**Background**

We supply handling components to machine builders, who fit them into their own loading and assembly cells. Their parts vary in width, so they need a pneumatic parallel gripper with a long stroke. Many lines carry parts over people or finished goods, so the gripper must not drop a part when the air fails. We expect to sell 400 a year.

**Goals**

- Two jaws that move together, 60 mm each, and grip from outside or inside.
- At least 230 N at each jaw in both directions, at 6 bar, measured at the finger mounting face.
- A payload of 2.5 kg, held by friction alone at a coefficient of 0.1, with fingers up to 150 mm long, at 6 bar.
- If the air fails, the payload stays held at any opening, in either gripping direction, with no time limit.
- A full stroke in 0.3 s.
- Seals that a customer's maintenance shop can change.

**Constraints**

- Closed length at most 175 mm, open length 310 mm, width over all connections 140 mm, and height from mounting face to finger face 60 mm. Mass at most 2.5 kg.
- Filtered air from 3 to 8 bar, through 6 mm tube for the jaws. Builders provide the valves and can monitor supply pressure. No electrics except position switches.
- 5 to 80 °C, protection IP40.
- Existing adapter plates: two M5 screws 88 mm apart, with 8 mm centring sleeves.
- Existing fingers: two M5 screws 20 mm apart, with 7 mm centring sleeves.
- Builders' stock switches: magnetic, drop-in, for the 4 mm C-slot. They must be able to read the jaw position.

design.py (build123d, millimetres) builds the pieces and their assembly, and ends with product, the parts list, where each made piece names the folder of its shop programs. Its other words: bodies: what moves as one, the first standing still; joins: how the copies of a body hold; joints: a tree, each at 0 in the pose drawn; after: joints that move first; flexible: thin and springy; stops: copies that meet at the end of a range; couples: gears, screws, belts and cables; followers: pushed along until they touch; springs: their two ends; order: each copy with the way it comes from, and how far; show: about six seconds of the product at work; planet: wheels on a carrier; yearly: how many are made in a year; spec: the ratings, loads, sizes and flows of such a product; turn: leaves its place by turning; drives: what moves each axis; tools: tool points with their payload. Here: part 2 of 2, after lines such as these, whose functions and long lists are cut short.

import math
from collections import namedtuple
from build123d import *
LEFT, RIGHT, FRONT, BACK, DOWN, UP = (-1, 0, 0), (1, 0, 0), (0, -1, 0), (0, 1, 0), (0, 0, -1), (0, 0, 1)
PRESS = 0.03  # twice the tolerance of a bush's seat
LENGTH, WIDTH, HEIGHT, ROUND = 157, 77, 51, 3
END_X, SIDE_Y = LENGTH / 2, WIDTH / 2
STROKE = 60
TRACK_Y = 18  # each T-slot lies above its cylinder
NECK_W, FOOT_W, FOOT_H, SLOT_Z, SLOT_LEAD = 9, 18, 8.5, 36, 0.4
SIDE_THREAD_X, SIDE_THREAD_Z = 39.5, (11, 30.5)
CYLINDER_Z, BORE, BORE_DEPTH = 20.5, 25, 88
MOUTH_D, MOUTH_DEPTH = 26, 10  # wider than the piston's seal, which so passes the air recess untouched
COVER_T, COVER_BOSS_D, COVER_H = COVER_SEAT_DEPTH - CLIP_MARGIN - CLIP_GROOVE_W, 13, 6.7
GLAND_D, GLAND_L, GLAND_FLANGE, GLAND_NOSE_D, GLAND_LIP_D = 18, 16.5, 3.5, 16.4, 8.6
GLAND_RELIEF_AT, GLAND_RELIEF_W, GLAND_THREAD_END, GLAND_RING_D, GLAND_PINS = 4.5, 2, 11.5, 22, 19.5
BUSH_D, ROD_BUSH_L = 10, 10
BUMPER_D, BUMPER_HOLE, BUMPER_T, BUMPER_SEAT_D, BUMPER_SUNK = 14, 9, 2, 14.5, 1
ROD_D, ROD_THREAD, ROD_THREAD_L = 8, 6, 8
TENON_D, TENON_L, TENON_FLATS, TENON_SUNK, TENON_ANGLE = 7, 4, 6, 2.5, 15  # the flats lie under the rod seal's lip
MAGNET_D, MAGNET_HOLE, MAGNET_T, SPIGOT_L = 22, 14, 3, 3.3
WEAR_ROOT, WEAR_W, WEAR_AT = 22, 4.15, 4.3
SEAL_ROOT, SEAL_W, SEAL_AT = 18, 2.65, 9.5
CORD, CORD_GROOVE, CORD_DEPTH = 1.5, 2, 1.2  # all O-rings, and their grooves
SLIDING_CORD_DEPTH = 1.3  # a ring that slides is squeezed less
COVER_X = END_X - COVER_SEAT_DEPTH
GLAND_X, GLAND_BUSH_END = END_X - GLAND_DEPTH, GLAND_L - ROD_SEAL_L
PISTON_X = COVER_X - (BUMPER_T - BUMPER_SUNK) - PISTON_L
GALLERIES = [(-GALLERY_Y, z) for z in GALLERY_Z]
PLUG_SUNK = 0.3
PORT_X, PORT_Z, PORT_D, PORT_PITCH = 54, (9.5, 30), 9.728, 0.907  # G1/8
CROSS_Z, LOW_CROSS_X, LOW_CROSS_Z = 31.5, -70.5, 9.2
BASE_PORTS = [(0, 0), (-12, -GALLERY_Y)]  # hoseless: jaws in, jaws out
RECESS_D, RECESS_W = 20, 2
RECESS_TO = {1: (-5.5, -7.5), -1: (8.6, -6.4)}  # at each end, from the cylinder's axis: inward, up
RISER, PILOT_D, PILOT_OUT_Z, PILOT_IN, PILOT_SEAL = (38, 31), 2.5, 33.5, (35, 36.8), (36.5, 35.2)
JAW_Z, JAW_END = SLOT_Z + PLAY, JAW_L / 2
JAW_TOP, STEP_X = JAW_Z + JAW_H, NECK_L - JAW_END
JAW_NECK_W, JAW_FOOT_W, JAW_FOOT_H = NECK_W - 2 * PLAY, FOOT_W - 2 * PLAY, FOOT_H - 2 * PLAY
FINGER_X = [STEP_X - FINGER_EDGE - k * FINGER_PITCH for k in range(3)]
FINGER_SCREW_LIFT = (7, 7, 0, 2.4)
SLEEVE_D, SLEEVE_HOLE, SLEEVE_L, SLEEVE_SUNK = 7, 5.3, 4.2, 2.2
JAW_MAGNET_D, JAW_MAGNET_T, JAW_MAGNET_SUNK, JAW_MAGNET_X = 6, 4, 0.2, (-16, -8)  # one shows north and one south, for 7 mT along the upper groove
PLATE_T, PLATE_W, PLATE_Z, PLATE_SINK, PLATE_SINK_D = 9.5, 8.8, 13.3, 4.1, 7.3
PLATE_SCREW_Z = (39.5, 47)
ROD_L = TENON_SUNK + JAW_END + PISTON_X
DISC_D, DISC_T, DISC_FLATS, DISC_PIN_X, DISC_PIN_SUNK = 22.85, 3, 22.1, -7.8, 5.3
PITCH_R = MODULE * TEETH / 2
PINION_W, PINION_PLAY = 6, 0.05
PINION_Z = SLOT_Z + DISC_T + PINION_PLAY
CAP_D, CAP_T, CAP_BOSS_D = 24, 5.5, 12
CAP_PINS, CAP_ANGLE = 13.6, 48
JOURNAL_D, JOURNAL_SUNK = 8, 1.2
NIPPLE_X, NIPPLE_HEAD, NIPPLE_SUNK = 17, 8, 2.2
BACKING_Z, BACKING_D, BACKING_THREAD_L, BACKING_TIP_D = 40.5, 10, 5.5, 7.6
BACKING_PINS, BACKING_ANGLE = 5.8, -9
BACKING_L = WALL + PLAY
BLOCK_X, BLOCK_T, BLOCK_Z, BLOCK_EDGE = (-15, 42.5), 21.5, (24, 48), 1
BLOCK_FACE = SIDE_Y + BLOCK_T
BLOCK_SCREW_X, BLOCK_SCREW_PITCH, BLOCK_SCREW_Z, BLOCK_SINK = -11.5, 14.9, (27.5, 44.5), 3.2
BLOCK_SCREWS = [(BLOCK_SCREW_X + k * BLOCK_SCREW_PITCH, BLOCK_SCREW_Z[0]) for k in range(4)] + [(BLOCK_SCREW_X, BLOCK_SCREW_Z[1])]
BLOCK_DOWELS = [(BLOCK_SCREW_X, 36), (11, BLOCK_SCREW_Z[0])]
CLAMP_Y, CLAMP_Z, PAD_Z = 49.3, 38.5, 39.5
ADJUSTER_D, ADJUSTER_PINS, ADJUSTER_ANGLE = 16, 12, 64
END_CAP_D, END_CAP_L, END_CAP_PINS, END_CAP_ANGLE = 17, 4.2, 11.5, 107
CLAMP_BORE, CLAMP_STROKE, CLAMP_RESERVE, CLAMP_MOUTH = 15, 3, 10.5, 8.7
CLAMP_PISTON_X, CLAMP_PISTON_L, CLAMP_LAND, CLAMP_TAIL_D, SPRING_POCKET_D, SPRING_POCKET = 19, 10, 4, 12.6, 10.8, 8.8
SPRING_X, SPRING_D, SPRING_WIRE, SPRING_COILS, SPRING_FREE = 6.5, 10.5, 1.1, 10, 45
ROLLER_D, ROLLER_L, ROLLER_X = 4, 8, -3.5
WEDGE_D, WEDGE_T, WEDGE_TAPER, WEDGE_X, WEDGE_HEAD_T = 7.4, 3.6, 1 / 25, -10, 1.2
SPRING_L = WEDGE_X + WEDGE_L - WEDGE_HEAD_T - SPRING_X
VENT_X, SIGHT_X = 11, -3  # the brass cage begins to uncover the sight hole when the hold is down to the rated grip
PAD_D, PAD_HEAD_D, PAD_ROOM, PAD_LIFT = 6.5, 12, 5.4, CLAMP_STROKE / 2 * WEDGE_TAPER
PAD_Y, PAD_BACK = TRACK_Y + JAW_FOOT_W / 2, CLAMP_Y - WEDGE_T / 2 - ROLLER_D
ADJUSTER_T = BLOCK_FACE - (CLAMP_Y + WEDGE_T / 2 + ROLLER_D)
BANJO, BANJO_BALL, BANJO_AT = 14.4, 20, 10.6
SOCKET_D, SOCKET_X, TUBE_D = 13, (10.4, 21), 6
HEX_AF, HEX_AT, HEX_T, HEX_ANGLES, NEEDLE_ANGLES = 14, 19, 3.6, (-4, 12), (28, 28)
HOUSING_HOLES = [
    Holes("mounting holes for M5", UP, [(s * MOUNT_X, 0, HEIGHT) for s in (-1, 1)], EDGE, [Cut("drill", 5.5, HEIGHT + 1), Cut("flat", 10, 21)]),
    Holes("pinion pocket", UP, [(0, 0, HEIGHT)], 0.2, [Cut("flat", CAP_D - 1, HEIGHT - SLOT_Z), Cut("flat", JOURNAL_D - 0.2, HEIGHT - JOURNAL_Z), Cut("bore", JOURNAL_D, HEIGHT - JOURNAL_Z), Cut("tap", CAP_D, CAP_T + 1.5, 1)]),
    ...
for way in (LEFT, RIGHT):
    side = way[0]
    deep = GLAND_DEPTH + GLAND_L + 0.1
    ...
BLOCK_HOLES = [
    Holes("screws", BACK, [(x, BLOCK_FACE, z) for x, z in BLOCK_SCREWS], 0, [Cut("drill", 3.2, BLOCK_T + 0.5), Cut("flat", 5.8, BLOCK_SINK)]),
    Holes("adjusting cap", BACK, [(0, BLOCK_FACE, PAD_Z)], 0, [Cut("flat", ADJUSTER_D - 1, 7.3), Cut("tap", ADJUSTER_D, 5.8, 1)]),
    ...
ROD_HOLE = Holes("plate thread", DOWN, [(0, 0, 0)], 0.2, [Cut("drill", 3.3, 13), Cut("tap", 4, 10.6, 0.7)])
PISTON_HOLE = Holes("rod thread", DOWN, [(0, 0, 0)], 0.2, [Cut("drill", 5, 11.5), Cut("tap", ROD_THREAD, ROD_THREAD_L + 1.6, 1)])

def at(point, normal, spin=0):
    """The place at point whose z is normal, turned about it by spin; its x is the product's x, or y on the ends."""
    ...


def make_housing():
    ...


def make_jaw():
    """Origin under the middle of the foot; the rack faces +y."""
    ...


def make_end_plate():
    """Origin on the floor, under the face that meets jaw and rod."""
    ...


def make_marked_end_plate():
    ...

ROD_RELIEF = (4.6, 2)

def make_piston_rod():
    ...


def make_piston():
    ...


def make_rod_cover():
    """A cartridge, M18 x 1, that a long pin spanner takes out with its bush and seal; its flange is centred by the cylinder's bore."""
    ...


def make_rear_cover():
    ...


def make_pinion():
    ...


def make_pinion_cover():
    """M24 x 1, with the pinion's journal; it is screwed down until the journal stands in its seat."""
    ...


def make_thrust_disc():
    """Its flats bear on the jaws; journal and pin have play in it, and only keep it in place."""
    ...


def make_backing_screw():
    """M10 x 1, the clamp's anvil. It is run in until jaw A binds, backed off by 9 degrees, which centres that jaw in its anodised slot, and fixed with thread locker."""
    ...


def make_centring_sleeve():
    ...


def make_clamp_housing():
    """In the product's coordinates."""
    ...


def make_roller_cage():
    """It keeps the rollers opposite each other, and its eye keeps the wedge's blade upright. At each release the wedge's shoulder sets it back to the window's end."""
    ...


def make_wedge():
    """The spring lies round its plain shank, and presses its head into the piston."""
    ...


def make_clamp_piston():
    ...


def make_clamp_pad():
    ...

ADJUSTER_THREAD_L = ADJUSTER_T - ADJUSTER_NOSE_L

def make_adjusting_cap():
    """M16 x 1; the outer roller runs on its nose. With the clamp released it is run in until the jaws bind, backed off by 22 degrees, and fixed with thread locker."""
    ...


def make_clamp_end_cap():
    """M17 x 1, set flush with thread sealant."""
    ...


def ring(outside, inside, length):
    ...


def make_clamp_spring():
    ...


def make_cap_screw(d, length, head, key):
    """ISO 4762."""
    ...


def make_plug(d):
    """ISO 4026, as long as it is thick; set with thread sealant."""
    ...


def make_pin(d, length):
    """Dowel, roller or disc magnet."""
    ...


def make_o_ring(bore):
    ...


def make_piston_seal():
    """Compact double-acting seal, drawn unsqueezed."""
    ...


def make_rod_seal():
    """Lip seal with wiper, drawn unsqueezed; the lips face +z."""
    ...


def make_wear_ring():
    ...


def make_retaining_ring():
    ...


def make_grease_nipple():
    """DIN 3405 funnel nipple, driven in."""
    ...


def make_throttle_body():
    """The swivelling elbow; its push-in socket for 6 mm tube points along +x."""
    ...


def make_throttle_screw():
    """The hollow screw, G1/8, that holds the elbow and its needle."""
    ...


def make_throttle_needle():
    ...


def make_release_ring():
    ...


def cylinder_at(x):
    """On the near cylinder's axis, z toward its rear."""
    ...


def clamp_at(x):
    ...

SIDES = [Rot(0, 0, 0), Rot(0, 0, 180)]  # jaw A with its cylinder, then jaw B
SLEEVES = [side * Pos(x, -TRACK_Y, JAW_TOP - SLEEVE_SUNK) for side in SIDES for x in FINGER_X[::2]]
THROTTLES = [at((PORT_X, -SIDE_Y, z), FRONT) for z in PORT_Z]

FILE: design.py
SIDE_PLUGS = [((0, -SIDE_Y + 0.1, CROSS_Z), FRONT), ((0, -SIDE_Y + 0.1, LOW_CROSS_Z), FRONT), ((LOW_CROSS_X, -SIDE_Y + 0.1, LOW_CROSS_Z), FRONT), ((0, SIDE_Y - 0.1, CROSS_Z), BACK)]
GALLERY_PLUGS = [((way[0] * (END_X - PLUG_SUNK), y, z), way) for way in (LEFT, RIGHT) for y, z in GALLERIES] + [((x, y, PLUG_SUNK), DOWN) for x, y in (*BASE_PORTS, RISER)]
ROLLERS = [(ROLLER_X, CLAMP_Y + s * (WEDGE_T + ROLLER_D) / 2, CLAMP_Z - ROLLER_L / 2) for s in (-1, 1)]
CAGE_AT = (ROLLER_X, CLAMP_Y, CLAMP_Z)
DOWELS = [((x, SIDE_Y - 5, z), BACK) for x, z in BLOCK_DOWELS] + [((DISC_PIN_X, 0, SLOT_Z - DISC_PIN_SUNK), UP)]

if __name__ == "__main__":
    jaw, rod, piston, rod_cover, rear_cover, sleeve = make_jaw(), make_piston_rod(), make_piston(), make_rod_cover(), make_rear_cover(), make_centring_sleeve()
    finger_screw, plate_screw, clamp_screw = make_cap_screw(5, 16, 8.5, 4), make_cap_screw(4, 12, 7, 3), make_cap_screw(3, 25, 5.5, 2.5)
    plug, dowel, roller, jaw_magnet = make_plug(5), make_pin(3, 8), make_pin(ROLLER_D, ROLLER_L), make_pin(JAW_MAGNET_D, JAW_MAGNET_T)
    piston_seal, rod_seal, wear_ring, clip = make_piston_seal(), make_rod_seal(), make_wear_ring(), make_retaining_ring()
    cover_ring, gland_ring = make_o_ring(24.5), make_o_ring(GLAND_D)
    bumper, magnet, rod_bush = ring(BUMPER_D, BUMPER_HOLE, BUMPER_T), ring(MAGNET_D, MAGNET_HOLE, MAGNET_T), ring(BUSH_D + PRESS, ROD_D + 0.02, ROD_BUSH_L)
    elbow, hollow_screw, needle, release = make_throttle_body(), make_throttle_screw(), make_throttle_needle(), make_release_ring()
    port_seal, head_seal = ring(14, 10, BANJO_AT - BANJO / 2), ring(13.8, 10, HEX_AT - BANJO_AT - BANJO / 2)
    assembly = Compound(children=[
        Location() * make_housing(),  # Housing-1
        *[side * Pos(0, -TRACK_Y, JAW_Z) * jaw for side in SIDES],  # Jaw
        SIDES[0] * Pos(-JAW_END, -TRACK_Y, 0) * make_marked_end_plate(),  # Marked end plate-1
        SIDES[1] * Pos(-JAW_END, -TRACK_Y, 0) * make_end_plate(),  # End plate-1
        *[side * at((PLATE_SINK - PLATE_T - JAW_END, -TRACK_Y, z), LEFT) * plate_screw for side in SIDES for z in (CYLINDER_Z, *PLATE_SCREW_Z)],  # Plate screw
        *[place * sleeve for place in SLEEVES],  # Centring sleeve
        *[place * Pos(0, 0, SLEEVE_L + lift) * Rot(0, 0, -25) * finger_screw for place, lift in zip(SLEEVES, FINGER_SCREW_LIFT)],  # Finger screw
        *[at((x, JAW_MAGNET_T + JAW_MAGNET_SUNK - TRACK_Y - JAW_FOOT_W / 2, JAW_Z + JAW_FOOT_H / 2), FRONT) * jaw_magnet for x in JAW_MAGNET_X],  # Jaw magnet
        *[side * cylinder_at(-JAW_END - TENON_SUNK) * rod for side in SIDES],  # Piston rod
        *[side * cylinder_at(PISTON_X) * piston for side in SIDES],  # Piston
        *[side * cylinder_at(PISTON_X + SPIGOT_L - MAGNET_T) * magnet for side in SIDES],  # Piston magnet
        *[side * cylinder_at(PISTON_X + WEAR_AT + 0.05) * wear_ring for side in SIDES],  # Wear ring
        *[side * cylinder_at(PISTON_X + SEAL_AT + SEAL_W / 2) * piston_seal for side in SIDES],  # Piston seal
        *[side * cylinder_at(GLAND_X - GLAND_L) * rod_seal for side in SIDES],  # Rod seal
        *[side * cylinder_at(GLAND_X) * rod_cover for side in SIDES],  # Rod cover
        *[side * cylinder_at(GLAND_X - GLAND_FLANGE - CORD_DEPTH / 2) * gland_ring for side in SIDES],  # Rod cover O-ring
        *[side * cylinder_at(GLAND_X - GLAND_BUSH_END) * rod_bush for side in SIDES],  # Rod bush
        *[side * cylinder_at(x) * bumper for side in SIDES for x in (GLAND_X - BUMPER_SUNK, COVER_X + BUMPER_SUNK - BUMPER_T)],  # Bumper
        *[side * cylinder_at(COVER_X) * rear_cover for side in SIDES],  # Rear cover
        *[side * cylinder_at(COVER_X + COVER_T / 2) * cover_ring for side in SIDES],  # Cover O-ring
        *[side * cylinder_at(COVER_X + COVER_T) * clip for side in SIDES],  # Retaining ring
        Pos(0, 0, SLOT_Z) * make_thrust_disc(),  # Thrust disc-1
        Pos(0, 0, PINION_Z) * make_pinion(),  # Pinion-1
        Pos(0, 0, PINION_Z) * ring(BUSH_D + PRESS, JOURNAL_D + 0.02, PINION_W),  # Pinion bush-1
        at((0, 0, HEIGHT), UP, CAP_ANGLE) * make_pinion_cover(),  # Pinion cover-1
        Pos(NIPPLE_X, 0, HEIGHT - NIPPLE_SUNK) * make_grease_nipple(),  # Grease nipple-1
        at((0, -SIDE_Y, BACKING_Z), FRONT, BACKING_ANGLE) * make_backing_screw(),  # Backing screw-1
        *[at(*place) * plug for place in SIDE_PLUGS],  # Side plug
        *[at(*place) * plug for place in GALLERY_PLUGS],  # Gallery plug
        Location() * make_clamp_housing(),  # Clamp housing-1
        *[at((x, BLOCK_FACE - BLOCK_SINK, z), BACK) * clamp_screw for x, z in BLOCK_SCREWS],  # Clamp screw
        *[at(*place) * dowel for place in DOWELS],  # Dowel
        at((PILOT_SEAL[0], SIDE_Y + CORD_DEPTH / 2, PILOT_SEAL[1]), BACK) * make_o_ring(7),  # Port O-ring-1
        at((0, SIDE_Y + SLIDING_CORD_DEPTH / 2, PAD_Z), BACK) * make_o_ring(6),  # Pad return ring-1
        at((0, PAD_Y, PAD_Z), BACK) * make_clamp_pad(),  # Clamp pad-1
        *[Pos(place) * roller for place in ROLLERS],  # Roller
        Pos(CAGE_AT) * make_roller_cage(),  # Roller cage-1
        clamp_at(WEDGE_X) * make_wedge(),  # Wedge-1
        clamp_at(SPRING_X) * make_clamp_spring(),  # Clamp spring-1
        clamp_at(CLAMP_PISTON_X) * make_clamp_piston(),  # Clamp piston-1
        clamp_at(CLAMP_PISTON_X + CLAMP_LAND / 2) * make_o_ring(12.5),  # Clamp O-ring-1
        clamp_at(BLOCK_X[1]) * Rot(0, 0, END_CAP_ANGLE) * make_clamp_end_cap(),  # Clamp end cap-1
        at((0, BLOCK_FACE, PAD_Z), BACK, -ADJUSTER_ANGLE) * make_adjusting_cap(),  # Adjusting cap-1
        at((SIGHT_X, CLAMP_Y, BLOCK_Z[0] + PLUG_SUNK), DOWN) * plug,  # Sight plug-1
        *[place * elbow for place in THROTTLES],  # Throttle body
        *[place * Rot(0, 0, angle) * hollow_screw for place, angle in zip(THROTTLES, HEX_ANGLES)],  # Throttle screw
        *[place * Rot(0, 0, angle) * needle for place, angle in zip(THROTTLES, NEEDLE_ANGLES)],  # Throttle needle
        *[place * at((SOCKET_X[1], 0, BANJO_AT), RIGHT) * release for place in THROTTLES],  # Release ring
        *[place * port_seal for place in THROTTLES],  # Throttle port seal
        *[place * Pos(0, 0, BANJO_AT + BANJO / 2) * head_seal for place in THROTTLES],  # Throttle head seal
    ])


def counterbored(holes, cut):
    """How far below its face a cut begins."""
    return max([other.depth for other in holes.cuts if other.kind == "flat" and other.d > cut.d and other.depth < cut.depth], default=0)


def tapped(*table):
    """The inside threads of a piece."""
    return [{"male": False, "d": cut.d, "pitch": cut.pitch, **{end: [p - n * depth for p, n in zip(point, holes.normal)] for end, depth in (("from", counterbored(holes, cut)), ("to", cut.depth))}}
            for holes in table for cut in holes.cuts if cut.kind == "tap" for point in holes.points]


def thread(d, pitch, start, end, male=True):
    return [{"male": male, "d": d, "pitch": pitch, "from": [0, 0, start], "to": [0, 0, end]}]


def copies(name, *numbers):
    return [f"{name}-{n}" for n in numbers]


def jaw_body(n, plate):
    return [plate, *(f"{name}-{n}" for name in ("Jaw", "Piston rod", "Piston", "Piston magnet", "Wear ring", "Piston seal")), *copies("Plate screw", 3 * n - 2, 3 * n - 1, 3 * n),
            *copies("Centring sleeve", 2 * n - 1, 2 * n), *copies("Finger screw", 2 * n - 1, 2 * n)]


def put(names, way, travel):
    return {"put": [names] if isinstance(names, str) else names, "from": way, "travel": travel}


def cylinder_steps(n, rear, front):
    """One cylinder, filled from its rear."""
    return [
        {"group": f"rod cover {n}", "steps": [{"put": [f"Rod cover-{n}"]}, put(f"Rod bush-{n}", front, 18), put(f"Rod seal-{n}", front, 8), put(f"Rod cover O-ring-{n}", front, 16), put(f"Bumper-{2 * n - 1}", rear, 5)]},
        put(f"@rod cover {n}", rear, 105),
        {"group": f"piston {n}", "steps": [{"put": [f"Piston-{n}"]}, put(f"Piston magnet-{n}", front, 8), put(f"Wear ring-{n}", front, 12), put(f"Piston seal-{n}", rear, 10), put(f"Piston rod-{n}", front, 12)]},
        put(f"@piston {n}", rear, 158),
        {"group": f"rear cover {n}", "steps": [{"put": [f"Rear cover-{n}"]}, put(f"Cover O-ring-{n}", rear, 8), put(f"Bumper-{2 * n}", front, 5)]},
        put(f"@rear cover {n}", rear, 12),
        put(f"Retaining ring-{n}", rear, 8),
    ]


def jaw_steps(n, jaw, plate, out):
    return [put(jaw, out, 155), put(plate, out, 15), put(copies("Plate screw", 3 * n - 2, 3 * n - 1, 3 * n), out, 20)]


def throttle_parts(n):
    return [f"{name}-{n}" for name in ("Throttle body", "Throttle screw", "Throttle needle", "Release ring", "Throttle port seal", "Throttle head seal")]


BAR, MOST_BAR, CLAMP_FORCE = 6, 8, 1500
PISTON_AREA, RING_AREA, CLAMP_AREA = math.pi / 4 * BORE**2, math.pi / 4 * (BORE**2 - ROD_D**2), math.pi / 4 * CLAMP_BORE**2
FINGER_L, ROLLER_TURN = 150, math.ceil(math.degrees(CLAMP_STROKE / ROLLER_D))
THROTTLE = "exhaust throttle elbow G1/8 for 6 mm tube, 10 bar"
ALUMINIUM, PROFILE, STAINLESS, BRASS = "aluminium 6061-T6", "aluminium 6063-T6", "stainless steel 303", "brass C360"
STEEL, CASE_STEEL, BEARING_STEEL = "steel C45", "case-hardening steel 16MnCr5", "bearing steel 100Cr6"
PORTS = [(PORT_X, 6.5 - SIDE_Y, z) for z in PORT_Z]
CLAMP_PORT = (SIDE_THREAD_X, SIDE_Y - 2, SIDE_THREAD_Z[0])
NEEDLE_THREAD = (5, 0.5, BANJO_AT + 3, HEX_AT + HEX_T - 0.5)
RELEASED = {"clamp": CLAMP_STROKE}

product = {
    "name": "Pneumatic long-stroke parallel gripper with holding clamp",
    "yearly": 400,
    "pieces": {
        "Housing": {"folder": "housing", "material": PROFILE, "finish": "#1e2833 hard anodised aluminium", "threads": tapped(*HOUSING_HOLES)},
        "Jaw": {"folder": "jaw", "material": CASE_STEEL, "finish": "#d4d6d8 steel"},
        "End plate": {"folder": "end_plate", "material": STEEL, "finish": "nickel"},
        "Marked end plate": {"folder": "marked_end_plate", "material": STEEL, "finish": "nickel"},
        "Centring sleeve": {"folder": "centring_sleeve", "material": BEARING_STEEL, "finish": "ground steel"},
        "Piston rod": {"folder": "piston_rod", "material": STAINLESS, "finish": "stainless steel", "threads": thread(ROD_THREAD, 1, ROD_L + ROD_THREAD_L, ROD_L + ROD_RELIEF[1]) + tapped(ROD_HOLE)},
        "Piston": {"folder": "piston", "material": ALUMINIUM, "finish": "aluminium", "threads": tapped(PISTON_HOLE)},
        "Rod cover": {"folder": "rod_cover", "material": ALUMINIUM, "finish": "aluminium", "threads": thread(GLAND_D, 1, -GLAND_THREAD_END, -GLAND_RELIEF_AT - GLAND_RELIEF_W)},
        "Rear cover": {"folder": "rear_cover", "material": ALUMINIUM, "finish": "aluminium"},
        "Pinion": {"folder": "pinion", "material": CASE_STEEL, "finish": "steel"},
        "Pinion cover": {"folder": "pinion_cover", "material": STAINLESS, "finish": "stainless steel", "threads": thread(CAP_D, 1, -CAP_T, 0)},
        "Backing screw": {"folder": "backing_screw", "material": CASE_STEEL, "finish": "nickel", "threads": thread(BACKING_D, 1, -BACKING_THREAD_L, 0)},
        "Thrust disc": {"folder": "thrust_disc", "material": BEARING_STEEL, "finish": "ground steel"},
        "Clamp housing": {"folder": "clamp_housing", "material": STEEL, "finish": "nickel", "threads": tapped(*BLOCK_HOLES)},
        "Wedge": {"folder": "wedge", "material": CASE_STEEL, "finish": "ground steel"},
        "Roller cage": {"folder": "roller_cage", "material": BRASS, "finish": "brass"},
        "Clamp piston": {"folder": "clamp_piston", "material": ALUMINIUM, "finish": "aluminium"},
        "Clamp pad": {"folder": "clamp_pad", "material": BEARING_STEEL, "finish": "ground steel"},
        "Adjusting cap": {"folder": "adjusting_cap", "material": CASE_STEEL, "finish": "nickel", "threads": thread(ADJUSTER_D, 1, -ADJUSTER_THREAD_L, 0)},
        "Clamp end cap": {"folder": "clamp_end_cap", "material": STAINLESS, "finish": "stainless steel", "threads": thread(END_CAP_D, 1, -END_CAP_L, 0)},
        "Clamp spring": {"folder": "clamp_spring", "material": "spring steel", "finish": "steel"},
        "Finger screw": {"bought": "ISO4762 M5x16", "finish": "blackened steel"},
        "Plate screw": {"bought": "ISO4762 M4x12", "finish": "zinc steel"},
        "Clamp screw": {"bought": "ISO4762 M3x25", "finish": "blackened steel"},
        "Side plug": {"bought": "ISO4026 M5x5", "finish": "zinc steel"},
        "Gallery plug": {"bought": "ISO4026 M5x5", "finish": "blackened steel"},
        "Sight plug": {"bought": "ISO4026 M5x5", "finish": "blackened steel"},
        "Dowel": {"bought": "ISO2338 3x8"},
        "Jaw magnet": {"bought": "MAGNET 6x4"},
        "Cover O-ring": {"bought": "ORING 24.5x1.5", "material": "rubber NBR"},
        "Rod cover O-ring": {"bought": "ORING 18x1.5", "material": "rubber NBR"},
        "Clamp O-ring": {"bought": "ORING 12.5x1.5", "material": "rubber NBR"},
        "Port O-ring": {"bought": "ORING 7x1.5", "material": "rubber NBR"},
        "Pad return ring": {"bought": "ORING 6x1.5", "material": "rubber NBR"},
        "Piston seal": {"bought": "double-acting pneumatic piston seal 25 x 18, NBR", "material": "rubber NBR", "finish": "black rubber", "grams": 0.6},
        "Rod seal": {"bought": "pneumatic rod lip seal with wiper 8 x 14 x 4, polyurethane", "material": "TPU", "finish": "green rubber", "grams": 0.4},
        "Bumper": {"bought": "buffer washer 14 x 9 x 2, polyurethane", "material": "TPU", "finish": "yellow rubber", "grams": 0.2},
        "Wear ring": {"bought": "split piston guide band 25 x 22 x 4, PTFE", "material": "PTFE", "finish": "brown plastic", "grams": 0.9, "flexible": True},
        "Piston magnet": {"bought": "ring magnet 22 x 14 x 3, bonded NdFeB", "material": "magnet", "finish": "dark grey plastic", "grams": 4},
        "Rod bush": {"bought": "plain bush 8 x 10 x 10, steel-backed acetal", "material": "acetal (POM)", "finish": "bronze", "grams": 2},
        "Pinion bush": {"bought": "plain bush 8 x 10 x 6, oil-filled sintered bronze", "material": "sintered bronze", "finish": "bronze", "grams": 1.2},
        "Retaining ring": {"bought": "circlip DIN 472 27 x 1.2", "material": "spring steel", "finish": "blackened steel", "grams": 1.6, "flexible": True},
        "Roller": {"bought": "cylindrical roller DIN 5402 4 x 8, hardened", "material": BEARING_STEEL, "finish": "steel", "grams": 0.8},
        "Grease nipple": {"bought": "funnel grease nipple DIN 3405, 6 mm drive-in", "material": "steel", "finish": "zinc steel", "grams": 1.6},
        "Throttle body": {"bought": THROTTLE, "material": "brass", "finish": "nickel", "grams": 22},
        "Throttle screw": {"bought": THROTTLE, "material": "brass", "finish": "nickel", "grams": 14, "threads": thread(PORT_D, PORT_PITCH, 0, -5) + thread(*NEEDLE_THREAD, male=False)},
        "Throttle needle": {"bought": THROTTLE, "material": "brass", "finish": "nickel", "grams": 2, "threads": thread(*NEEDLE_THREAD)},
        "Release ring": {"bought": THROTTLE, "material": "acetal (POM)", "finish": "#a9b8c4 plastic", "grams": 0.4},
        "Throttle port seal": {"bought": THROTTLE, "material": "PA6", "finish": "black plastic", "grams": 0.3},
        "Throttle head seal": {"bought": THROTTLE, "material": "PA6", "finish": "grey plastic", "grams": 0.1},
    },
    "bodies": {
        "housing": ["Housing-1", "Thrust disc-1"],
        "jaw A": [*jaw_body(1, "Marked end plate-1"), *copies("Jaw magnet", 1, 2)],
        "jaw B": jaw_body(2, "End plate-1"),
        "pinion": ["Pinion-1", "Pinion bush-1"],
        "wedge": ["Wedge-1", "Clamp piston-1", "Clamp O-ring-1"],
        "pad": ["Clamp pad-1"],
        "inner roller": ["Roller-1"],
        "outer roller": ["Roller-2"],
        "cage": ["Roller cage-1"],
    },
    "joins": [
        *[[f"{a}-{n}", f"{b}-{n}", how] for n in (1, 2) for a, b, how in (("Rod bush", "Rod cover", "press"), ("Piston magnet", "Piston", "glue"))],
        *[[f"Bumper-{2 * n - k}", f"{cover}-{n}", "glue"] for n in (1, 2) for k, cover in ((1, "Rod cover"), (0, "Rear cover"))],
        *[[name, "Housing-1", "press"] for name in ("Grease nipple-1", *copies("Dowel", 1, 2, 3))],
        ["Pinion bush-1", "Pinion-1", "press"],
        *[[name, "Jaw-1", "glue"] for name in copies("Jaw magnet", 1, 2)],
        ["Wedge-1", "Clamp piston-1", "glue"],
        *[[name, "Housing-1", "glue"] for name in ("Pinion cover-1", "Backing screw-1", *copies("Rod cover", 1, 2), *copies("Clamp screw", *range(1, 6)), *copies("Side plug", *range(1, 5)), *copies("Gallery plug", *range(1, 8)))],
        *[[name, "Clamp housing-1", "glue"] for name in ("Adjusting cap-1", "Clamp end cap-1", "Sight plug-1")],
        *[[f"Piston rod-{n}", name, "glue"] for n in (1, 2) for name in (f"Piston-{n}", f"Plate screw-{3 * n - 2}")],
        *[[f"Jaw-{n}", name, "glue"] for n in (1, 2) for name in copies("Plate screw", 3 * n - 1, 3 * n)],
    ],
    "joints": [
        {"name": "jaw A", "type": "slide", "on": "housing", "moves": "jaw A", "at": [0, -TRACK_Y, SLOT_Z + FOOT_H / 2], "axis": LEFT, "range": [0, STROKE], "after": RELEASED},
        {"name": "pinion", "type": "hinge", "on": "housing", "moves": "pinion", "at": [0, 0, PINION_Z + PINION_W / 2], "axis": UP},
        {"name": "jaw B", "type": "slide", "on": "housing", "moves": "jaw B", "at": [0, TRACK_Y, SLOT_Z + FOOT_H / 2], "axis": RIGHT, "range": [0, STROKE], "after": RELEASED},
        {"name": "clamp", "type": "slide", "on": "housing", "moves": "wedge", "at": [CLAMP_PISTON_X, CLAMP_Y, CLAMP_Z], "axis": LEFT, "range": [0, CLAMP_STROKE]},
        {"name": "pad", "type": "slide", "on": "housing", "moves": "pad", "at": [0, PAD_Y, PAD_Z], "axis": BACK, "range": [0, PAD_LIFT]},
        {"name": "cage", "type": "slide", "on": "housing", "moves": "cage", "at": CAGE_AT, "axis": LEFT, "range": [0, CLAMP_STROKE / 2]},
        {"name": "inner roller", "type": "turn-slide", "on": "cage", "moves": "inner roller", "at": ROLLERS[0], "axis": BACK, "about": UP, "range": {"slide": [0, PAD_LIFT], "turn": [0, ROLLER_TURN]}},
        {"name": "outer roller", "type": "hinge", "on": "cage", "moves": "outer roller", "at": ROLLERS[1], "axis": UP},
    ],
    "stops": [
        {"joint": "jaw A", "at": 0, "between": ["Piston-1", "Bumper-2"]},
        {"joint": "jaw A", "at": STROKE, "between": ["Piston-1", "Bumper-1"]},
        {"joint": "jaw B", "at": 0, "between": ["Piston-2", "Bumper-4"]},
        {"joint": "jaw B", "at": STROKE, "between": ["Piston-2", "Bumper-3"]},
        {"joint": "clamp", "at": CLAMP_STROKE, "between": ["Clamp piston-1", "Clamp housing-1"]},
    ],
    "couples": [
        {"follows": "pinion", "drive": "jaw A", "ratio": -math.degrees(1 / PITCH_R), "between": ["Pinion-1", "Jaw-1"]},
        {"follows": "jaw B", "drive": "pinion", "ratio": -math.radians(PITCH_R), "between": ["Jaw-2", "Pinion-1"]},
        # Each roller rolls between the wedge and a face that stands, and so goes half the wedge's way, like a planet, and takes the cage along
        {"follows": "inner roller.turn", "drive": "clamp", "ratio": math.degrees(1 / ROLLER_D), "between": ["Roller-1", "Wedge-1"], "friction": True, "planet": True},
        {"follows": "cage", "drive": "clamp", "ratio": 0.5, "between": ["Roller-2", "Adjusting cap-1"], "friction": True, "planet": True},
        {"follows": "outer roller", "drive": "clamp", "ratio": -math.degrees(1 / ROLLER_D), "between": ["Roller-2", "Wedge-1"], "friction": True, "planet": True},
    ],
    "followers": [{"joint": "inner roller.slide", "between": ["Roller-1", "Wedge-1"], "toward": 1}, {"joint": "pad", "between": ["Clamp pad-1", "Roller-1"], "toward": 1}],
    "springs": [{"copy": "Clamp spring-1", "from": ["housing", [SPRING_X, CLAMP_Y, CLAMP_Z]], "to": ["wedge", [SPRING_X + SPRING_L, CLAMP_Y, CLAMP_Z]]},
                {"copy": "Pad return ring-1", "from": ["housing", [0, SIDE_Y, PAD_Z]], "to": ["pad", [0, SIDE_Y + SLIDING_CORD_DEPTH, PAD_Z]]}],

    # Supply: filtered air, 3 to 8 bar, from the robot's valves; there are no electrics.
    # Lower throttle: lower gallery, both rear chambers, jaws out. Upper throttle: upper gallery, both rod chambers, jaws in. Both hang on one 5/2 valve.
    # The M5 port under the clamp releases it, unthrottled, from a 3/2 valve of its own, which is switched on 50 ms before the jaws move,
    # and off 0.5 s after they stop on a part, before the lift; throttles set slower than a 0.3 s stroke need a wait longer in proportion.
    # The emergency stop, or a pressure switch on the supply, drops that valve: the clamp's 2 cm3 vent in about 10 ms, and it sets on the full grip,
    # which takes 0.3 s to bleed through the throttle. The jaws are rated by their weaker, inward stroke; the clamp holds 300 N on each.
    "drives": [
        {"joint": "jaw A", "by": ["Housing-1", "Piston-1"], "rated": round(BAR / 10 * RING_AREA), "peak": round(MOST_BAR / 10 * RING_AREA), "speed": 200, "brake": True},
        {"joint": "jaw B", "by": ["Housing-1", "Piston-2"], "rated": round(BAR / 10 * RING_AREA), "peak": round(MOST_BAR / 10 * RING_AREA), "speed": 200, "brake": True},
        # Single-acting: air only releases, and the spring takes up to 50 N of this
        {"joint": "clamp", "by": ["Clamp housing-1", "Clamp piston-1"], "rated": round(BAR / 10 * CLAMP_AREA), "peak": round(MOST_BAR / 10 * CLAMP_AREA), "speed": 150},
    ],
    "tools": [{"on": "Jaw-1", "at": [FINGER_X[1], -TRACK_Y, JAW_TOP], "payload_kg": 2.5}],
    "order": [
        {"put": ["Housing-1"]},
        put(copies("Gallery plug", 1, 2), LEFT, 10),
        put(copies("Gallery plug", 3, 4), RIGHT, 10),
        put(copies("Gallery plug", 5, 6, 7), DOWN, 10),
        put(copies("Side plug", 1, 2, 3), FRONT, 10),
        put("Side plug-4", BACK, 10),
        put(copies("Dowel", 1, 2), BACK, 10),
        put("Dowel-3", UP, 24),
        put("Grease nipple-1", UP, 12),
        *cylinder_steps(1, RIGHT, LEFT),
        *cylinder_steps(2, LEFT, RIGHT),
        put("Thrust disc-1", UP, 20),
        {"group": "jaw A", "steps": [{"put": ["Jaw-1"]}, put(copies("Jaw magnet", 1, 2), FRONT, 8)]},
        *jaw_steps(1, "@jaw A", "Marked end plate-1", LEFT),
        *jaw_steps(2, "Jaw-2", "End plate-1", RIGHT),
        {"group": "pinion", "steps": [{"put": ["Pinion-1"]}, put("Pinion bush-1", UP, 12)]},
        put("@pinion", UP, 20),
        put("Pinion cover-1", UP, 20),
        put("Backing screw-1", FRONT, 15),
        {"group": "pad", "steps": [{"put": ["Clamp pad-1"]}, put("Pad return ring-1", FRONT, 15)]},
        put("@pad", BACK, 15),
        # Grease keeps the inner roller in the cage while the block is fitted
        {"group": "clamp", "steps": [
            {"put": ["Clamp housing-1"]},
            put("Roller cage-1", FRONT, 20),
            {"group": "wedge", "steps": [{"put": ["Clamp piston-1"]}, put("Clamp O-ring-1", LEFT, 6), put("Wedge-1", LEFT, 12), put("Clamp spring-1", LEFT, 40)]},
            put("@wedge", RIGHT, 56),
            put("Clamp end cap-1", RIGHT, 8),
            put("Roller-2", BACK, 12),
            put("Adjusting cap-1", BACK, 8),
            put("Sight plug-1", DOWN, 10),
            put(["Roller-1", "Port O-ring-1"], FRONT, 12),
        ]},
        put("@clamp", BACK, 18),
        put(copies("Clamp screw", 1, 2, 3, 4, 5), BACK, 30),
        put(throttle_parts(1), FRONT, 10),
        put(throttle_parts(2), FRONT, 10),
        put(copies("Centring sleeve", 1, 2, 3, 4), UP, 6),
        put(copies("Finger screw", 1, 2, 3, 4), UP, 20),
    ],
    "show": [
        {"move": {"clamp": CLAMP_STROKE}, "seconds": 0.5},
        {"move": {"jaw A": STROKE}, "seconds": 1.4},
        {"move": {"jaw A": STROKE / 3}, "seconds": 1.2},
        {"move": {"clamp": 0}, "seconds": 0.8},
        {"move": {"clamp": CLAMP_STROKE}, "seconds": 0.6},
        {"move": {"jaw A": 0}, "seconds": 0.9},
        {"move": {"clamp": 0}, "seconds": 0.4},
    ],
    "spec": {
        "grams": 1900,
        "ip": 40,
        "work": [{"drive": "jaw A", "by": "fluid", "out": "jaw B", "travel": STROKE, "newtons": 230, "rated": round(BAR / 10 * PISTON_AREA)}],
        "loads": [
            {"on": "Jaw-1", "newtons": round(MOST_BAR / 10 * PISTON_AREA), "way": RIGHT, "at": [FINGER_X[1], -TRACK_Y, JAW_TOP + FINGER_L]},
            {"on": "Adjusting cap-1", "newtons": CLAMP_FORCE, "way": BACK, "at": [0, BLOCK_FACE - ADJUSTER_T, CLAMP_Z]},
            {"on": "Backing screw-1", "newtons": CLAMP_FORCE, "way": FRONT, "at": [0, BACKING_L - SIDE_Y, CLAMP_Z]},
            {"in": "Housing-1", "bar": MOST_BAR},
            {"in": "Clamp housing-1", "bar": MOST_BAR},
        ],
        "flows": [
            # A stroke in 0.3 s takes 40 litres of free air a minute for each cylinder, and so a clear way of 2
            *[{"of": "air", "bar": MOST_BAR, "in": PORTS[0], "out": [s * (END_X - MOUTH_DEPTH + RECESS_W / 2), s * (1.6 * inward - TRACK_Y), CYLINDER_Z + 1.6 * up], "bore": 2} for s, (inward, up) in RECESS_TO.items()],
            *[{"of": "air", "bar": MOST_BAR, "in": PORTS[1], "out": [s * 20, -s * TRACK_Y, CYLINDER_Z + 8], "bore": 2} for s in (-1, 1)],
            {"of": "air", "bar": MOST_BAR, "in": CLAMP_PORT, "out": [CLAMP_PISTON_X + CLAMP_PISTON_L + CLAMP_RESERVE / 2, CLAMP_Y, CLAMP_Z], "bore": 1},
        ],
    },
}
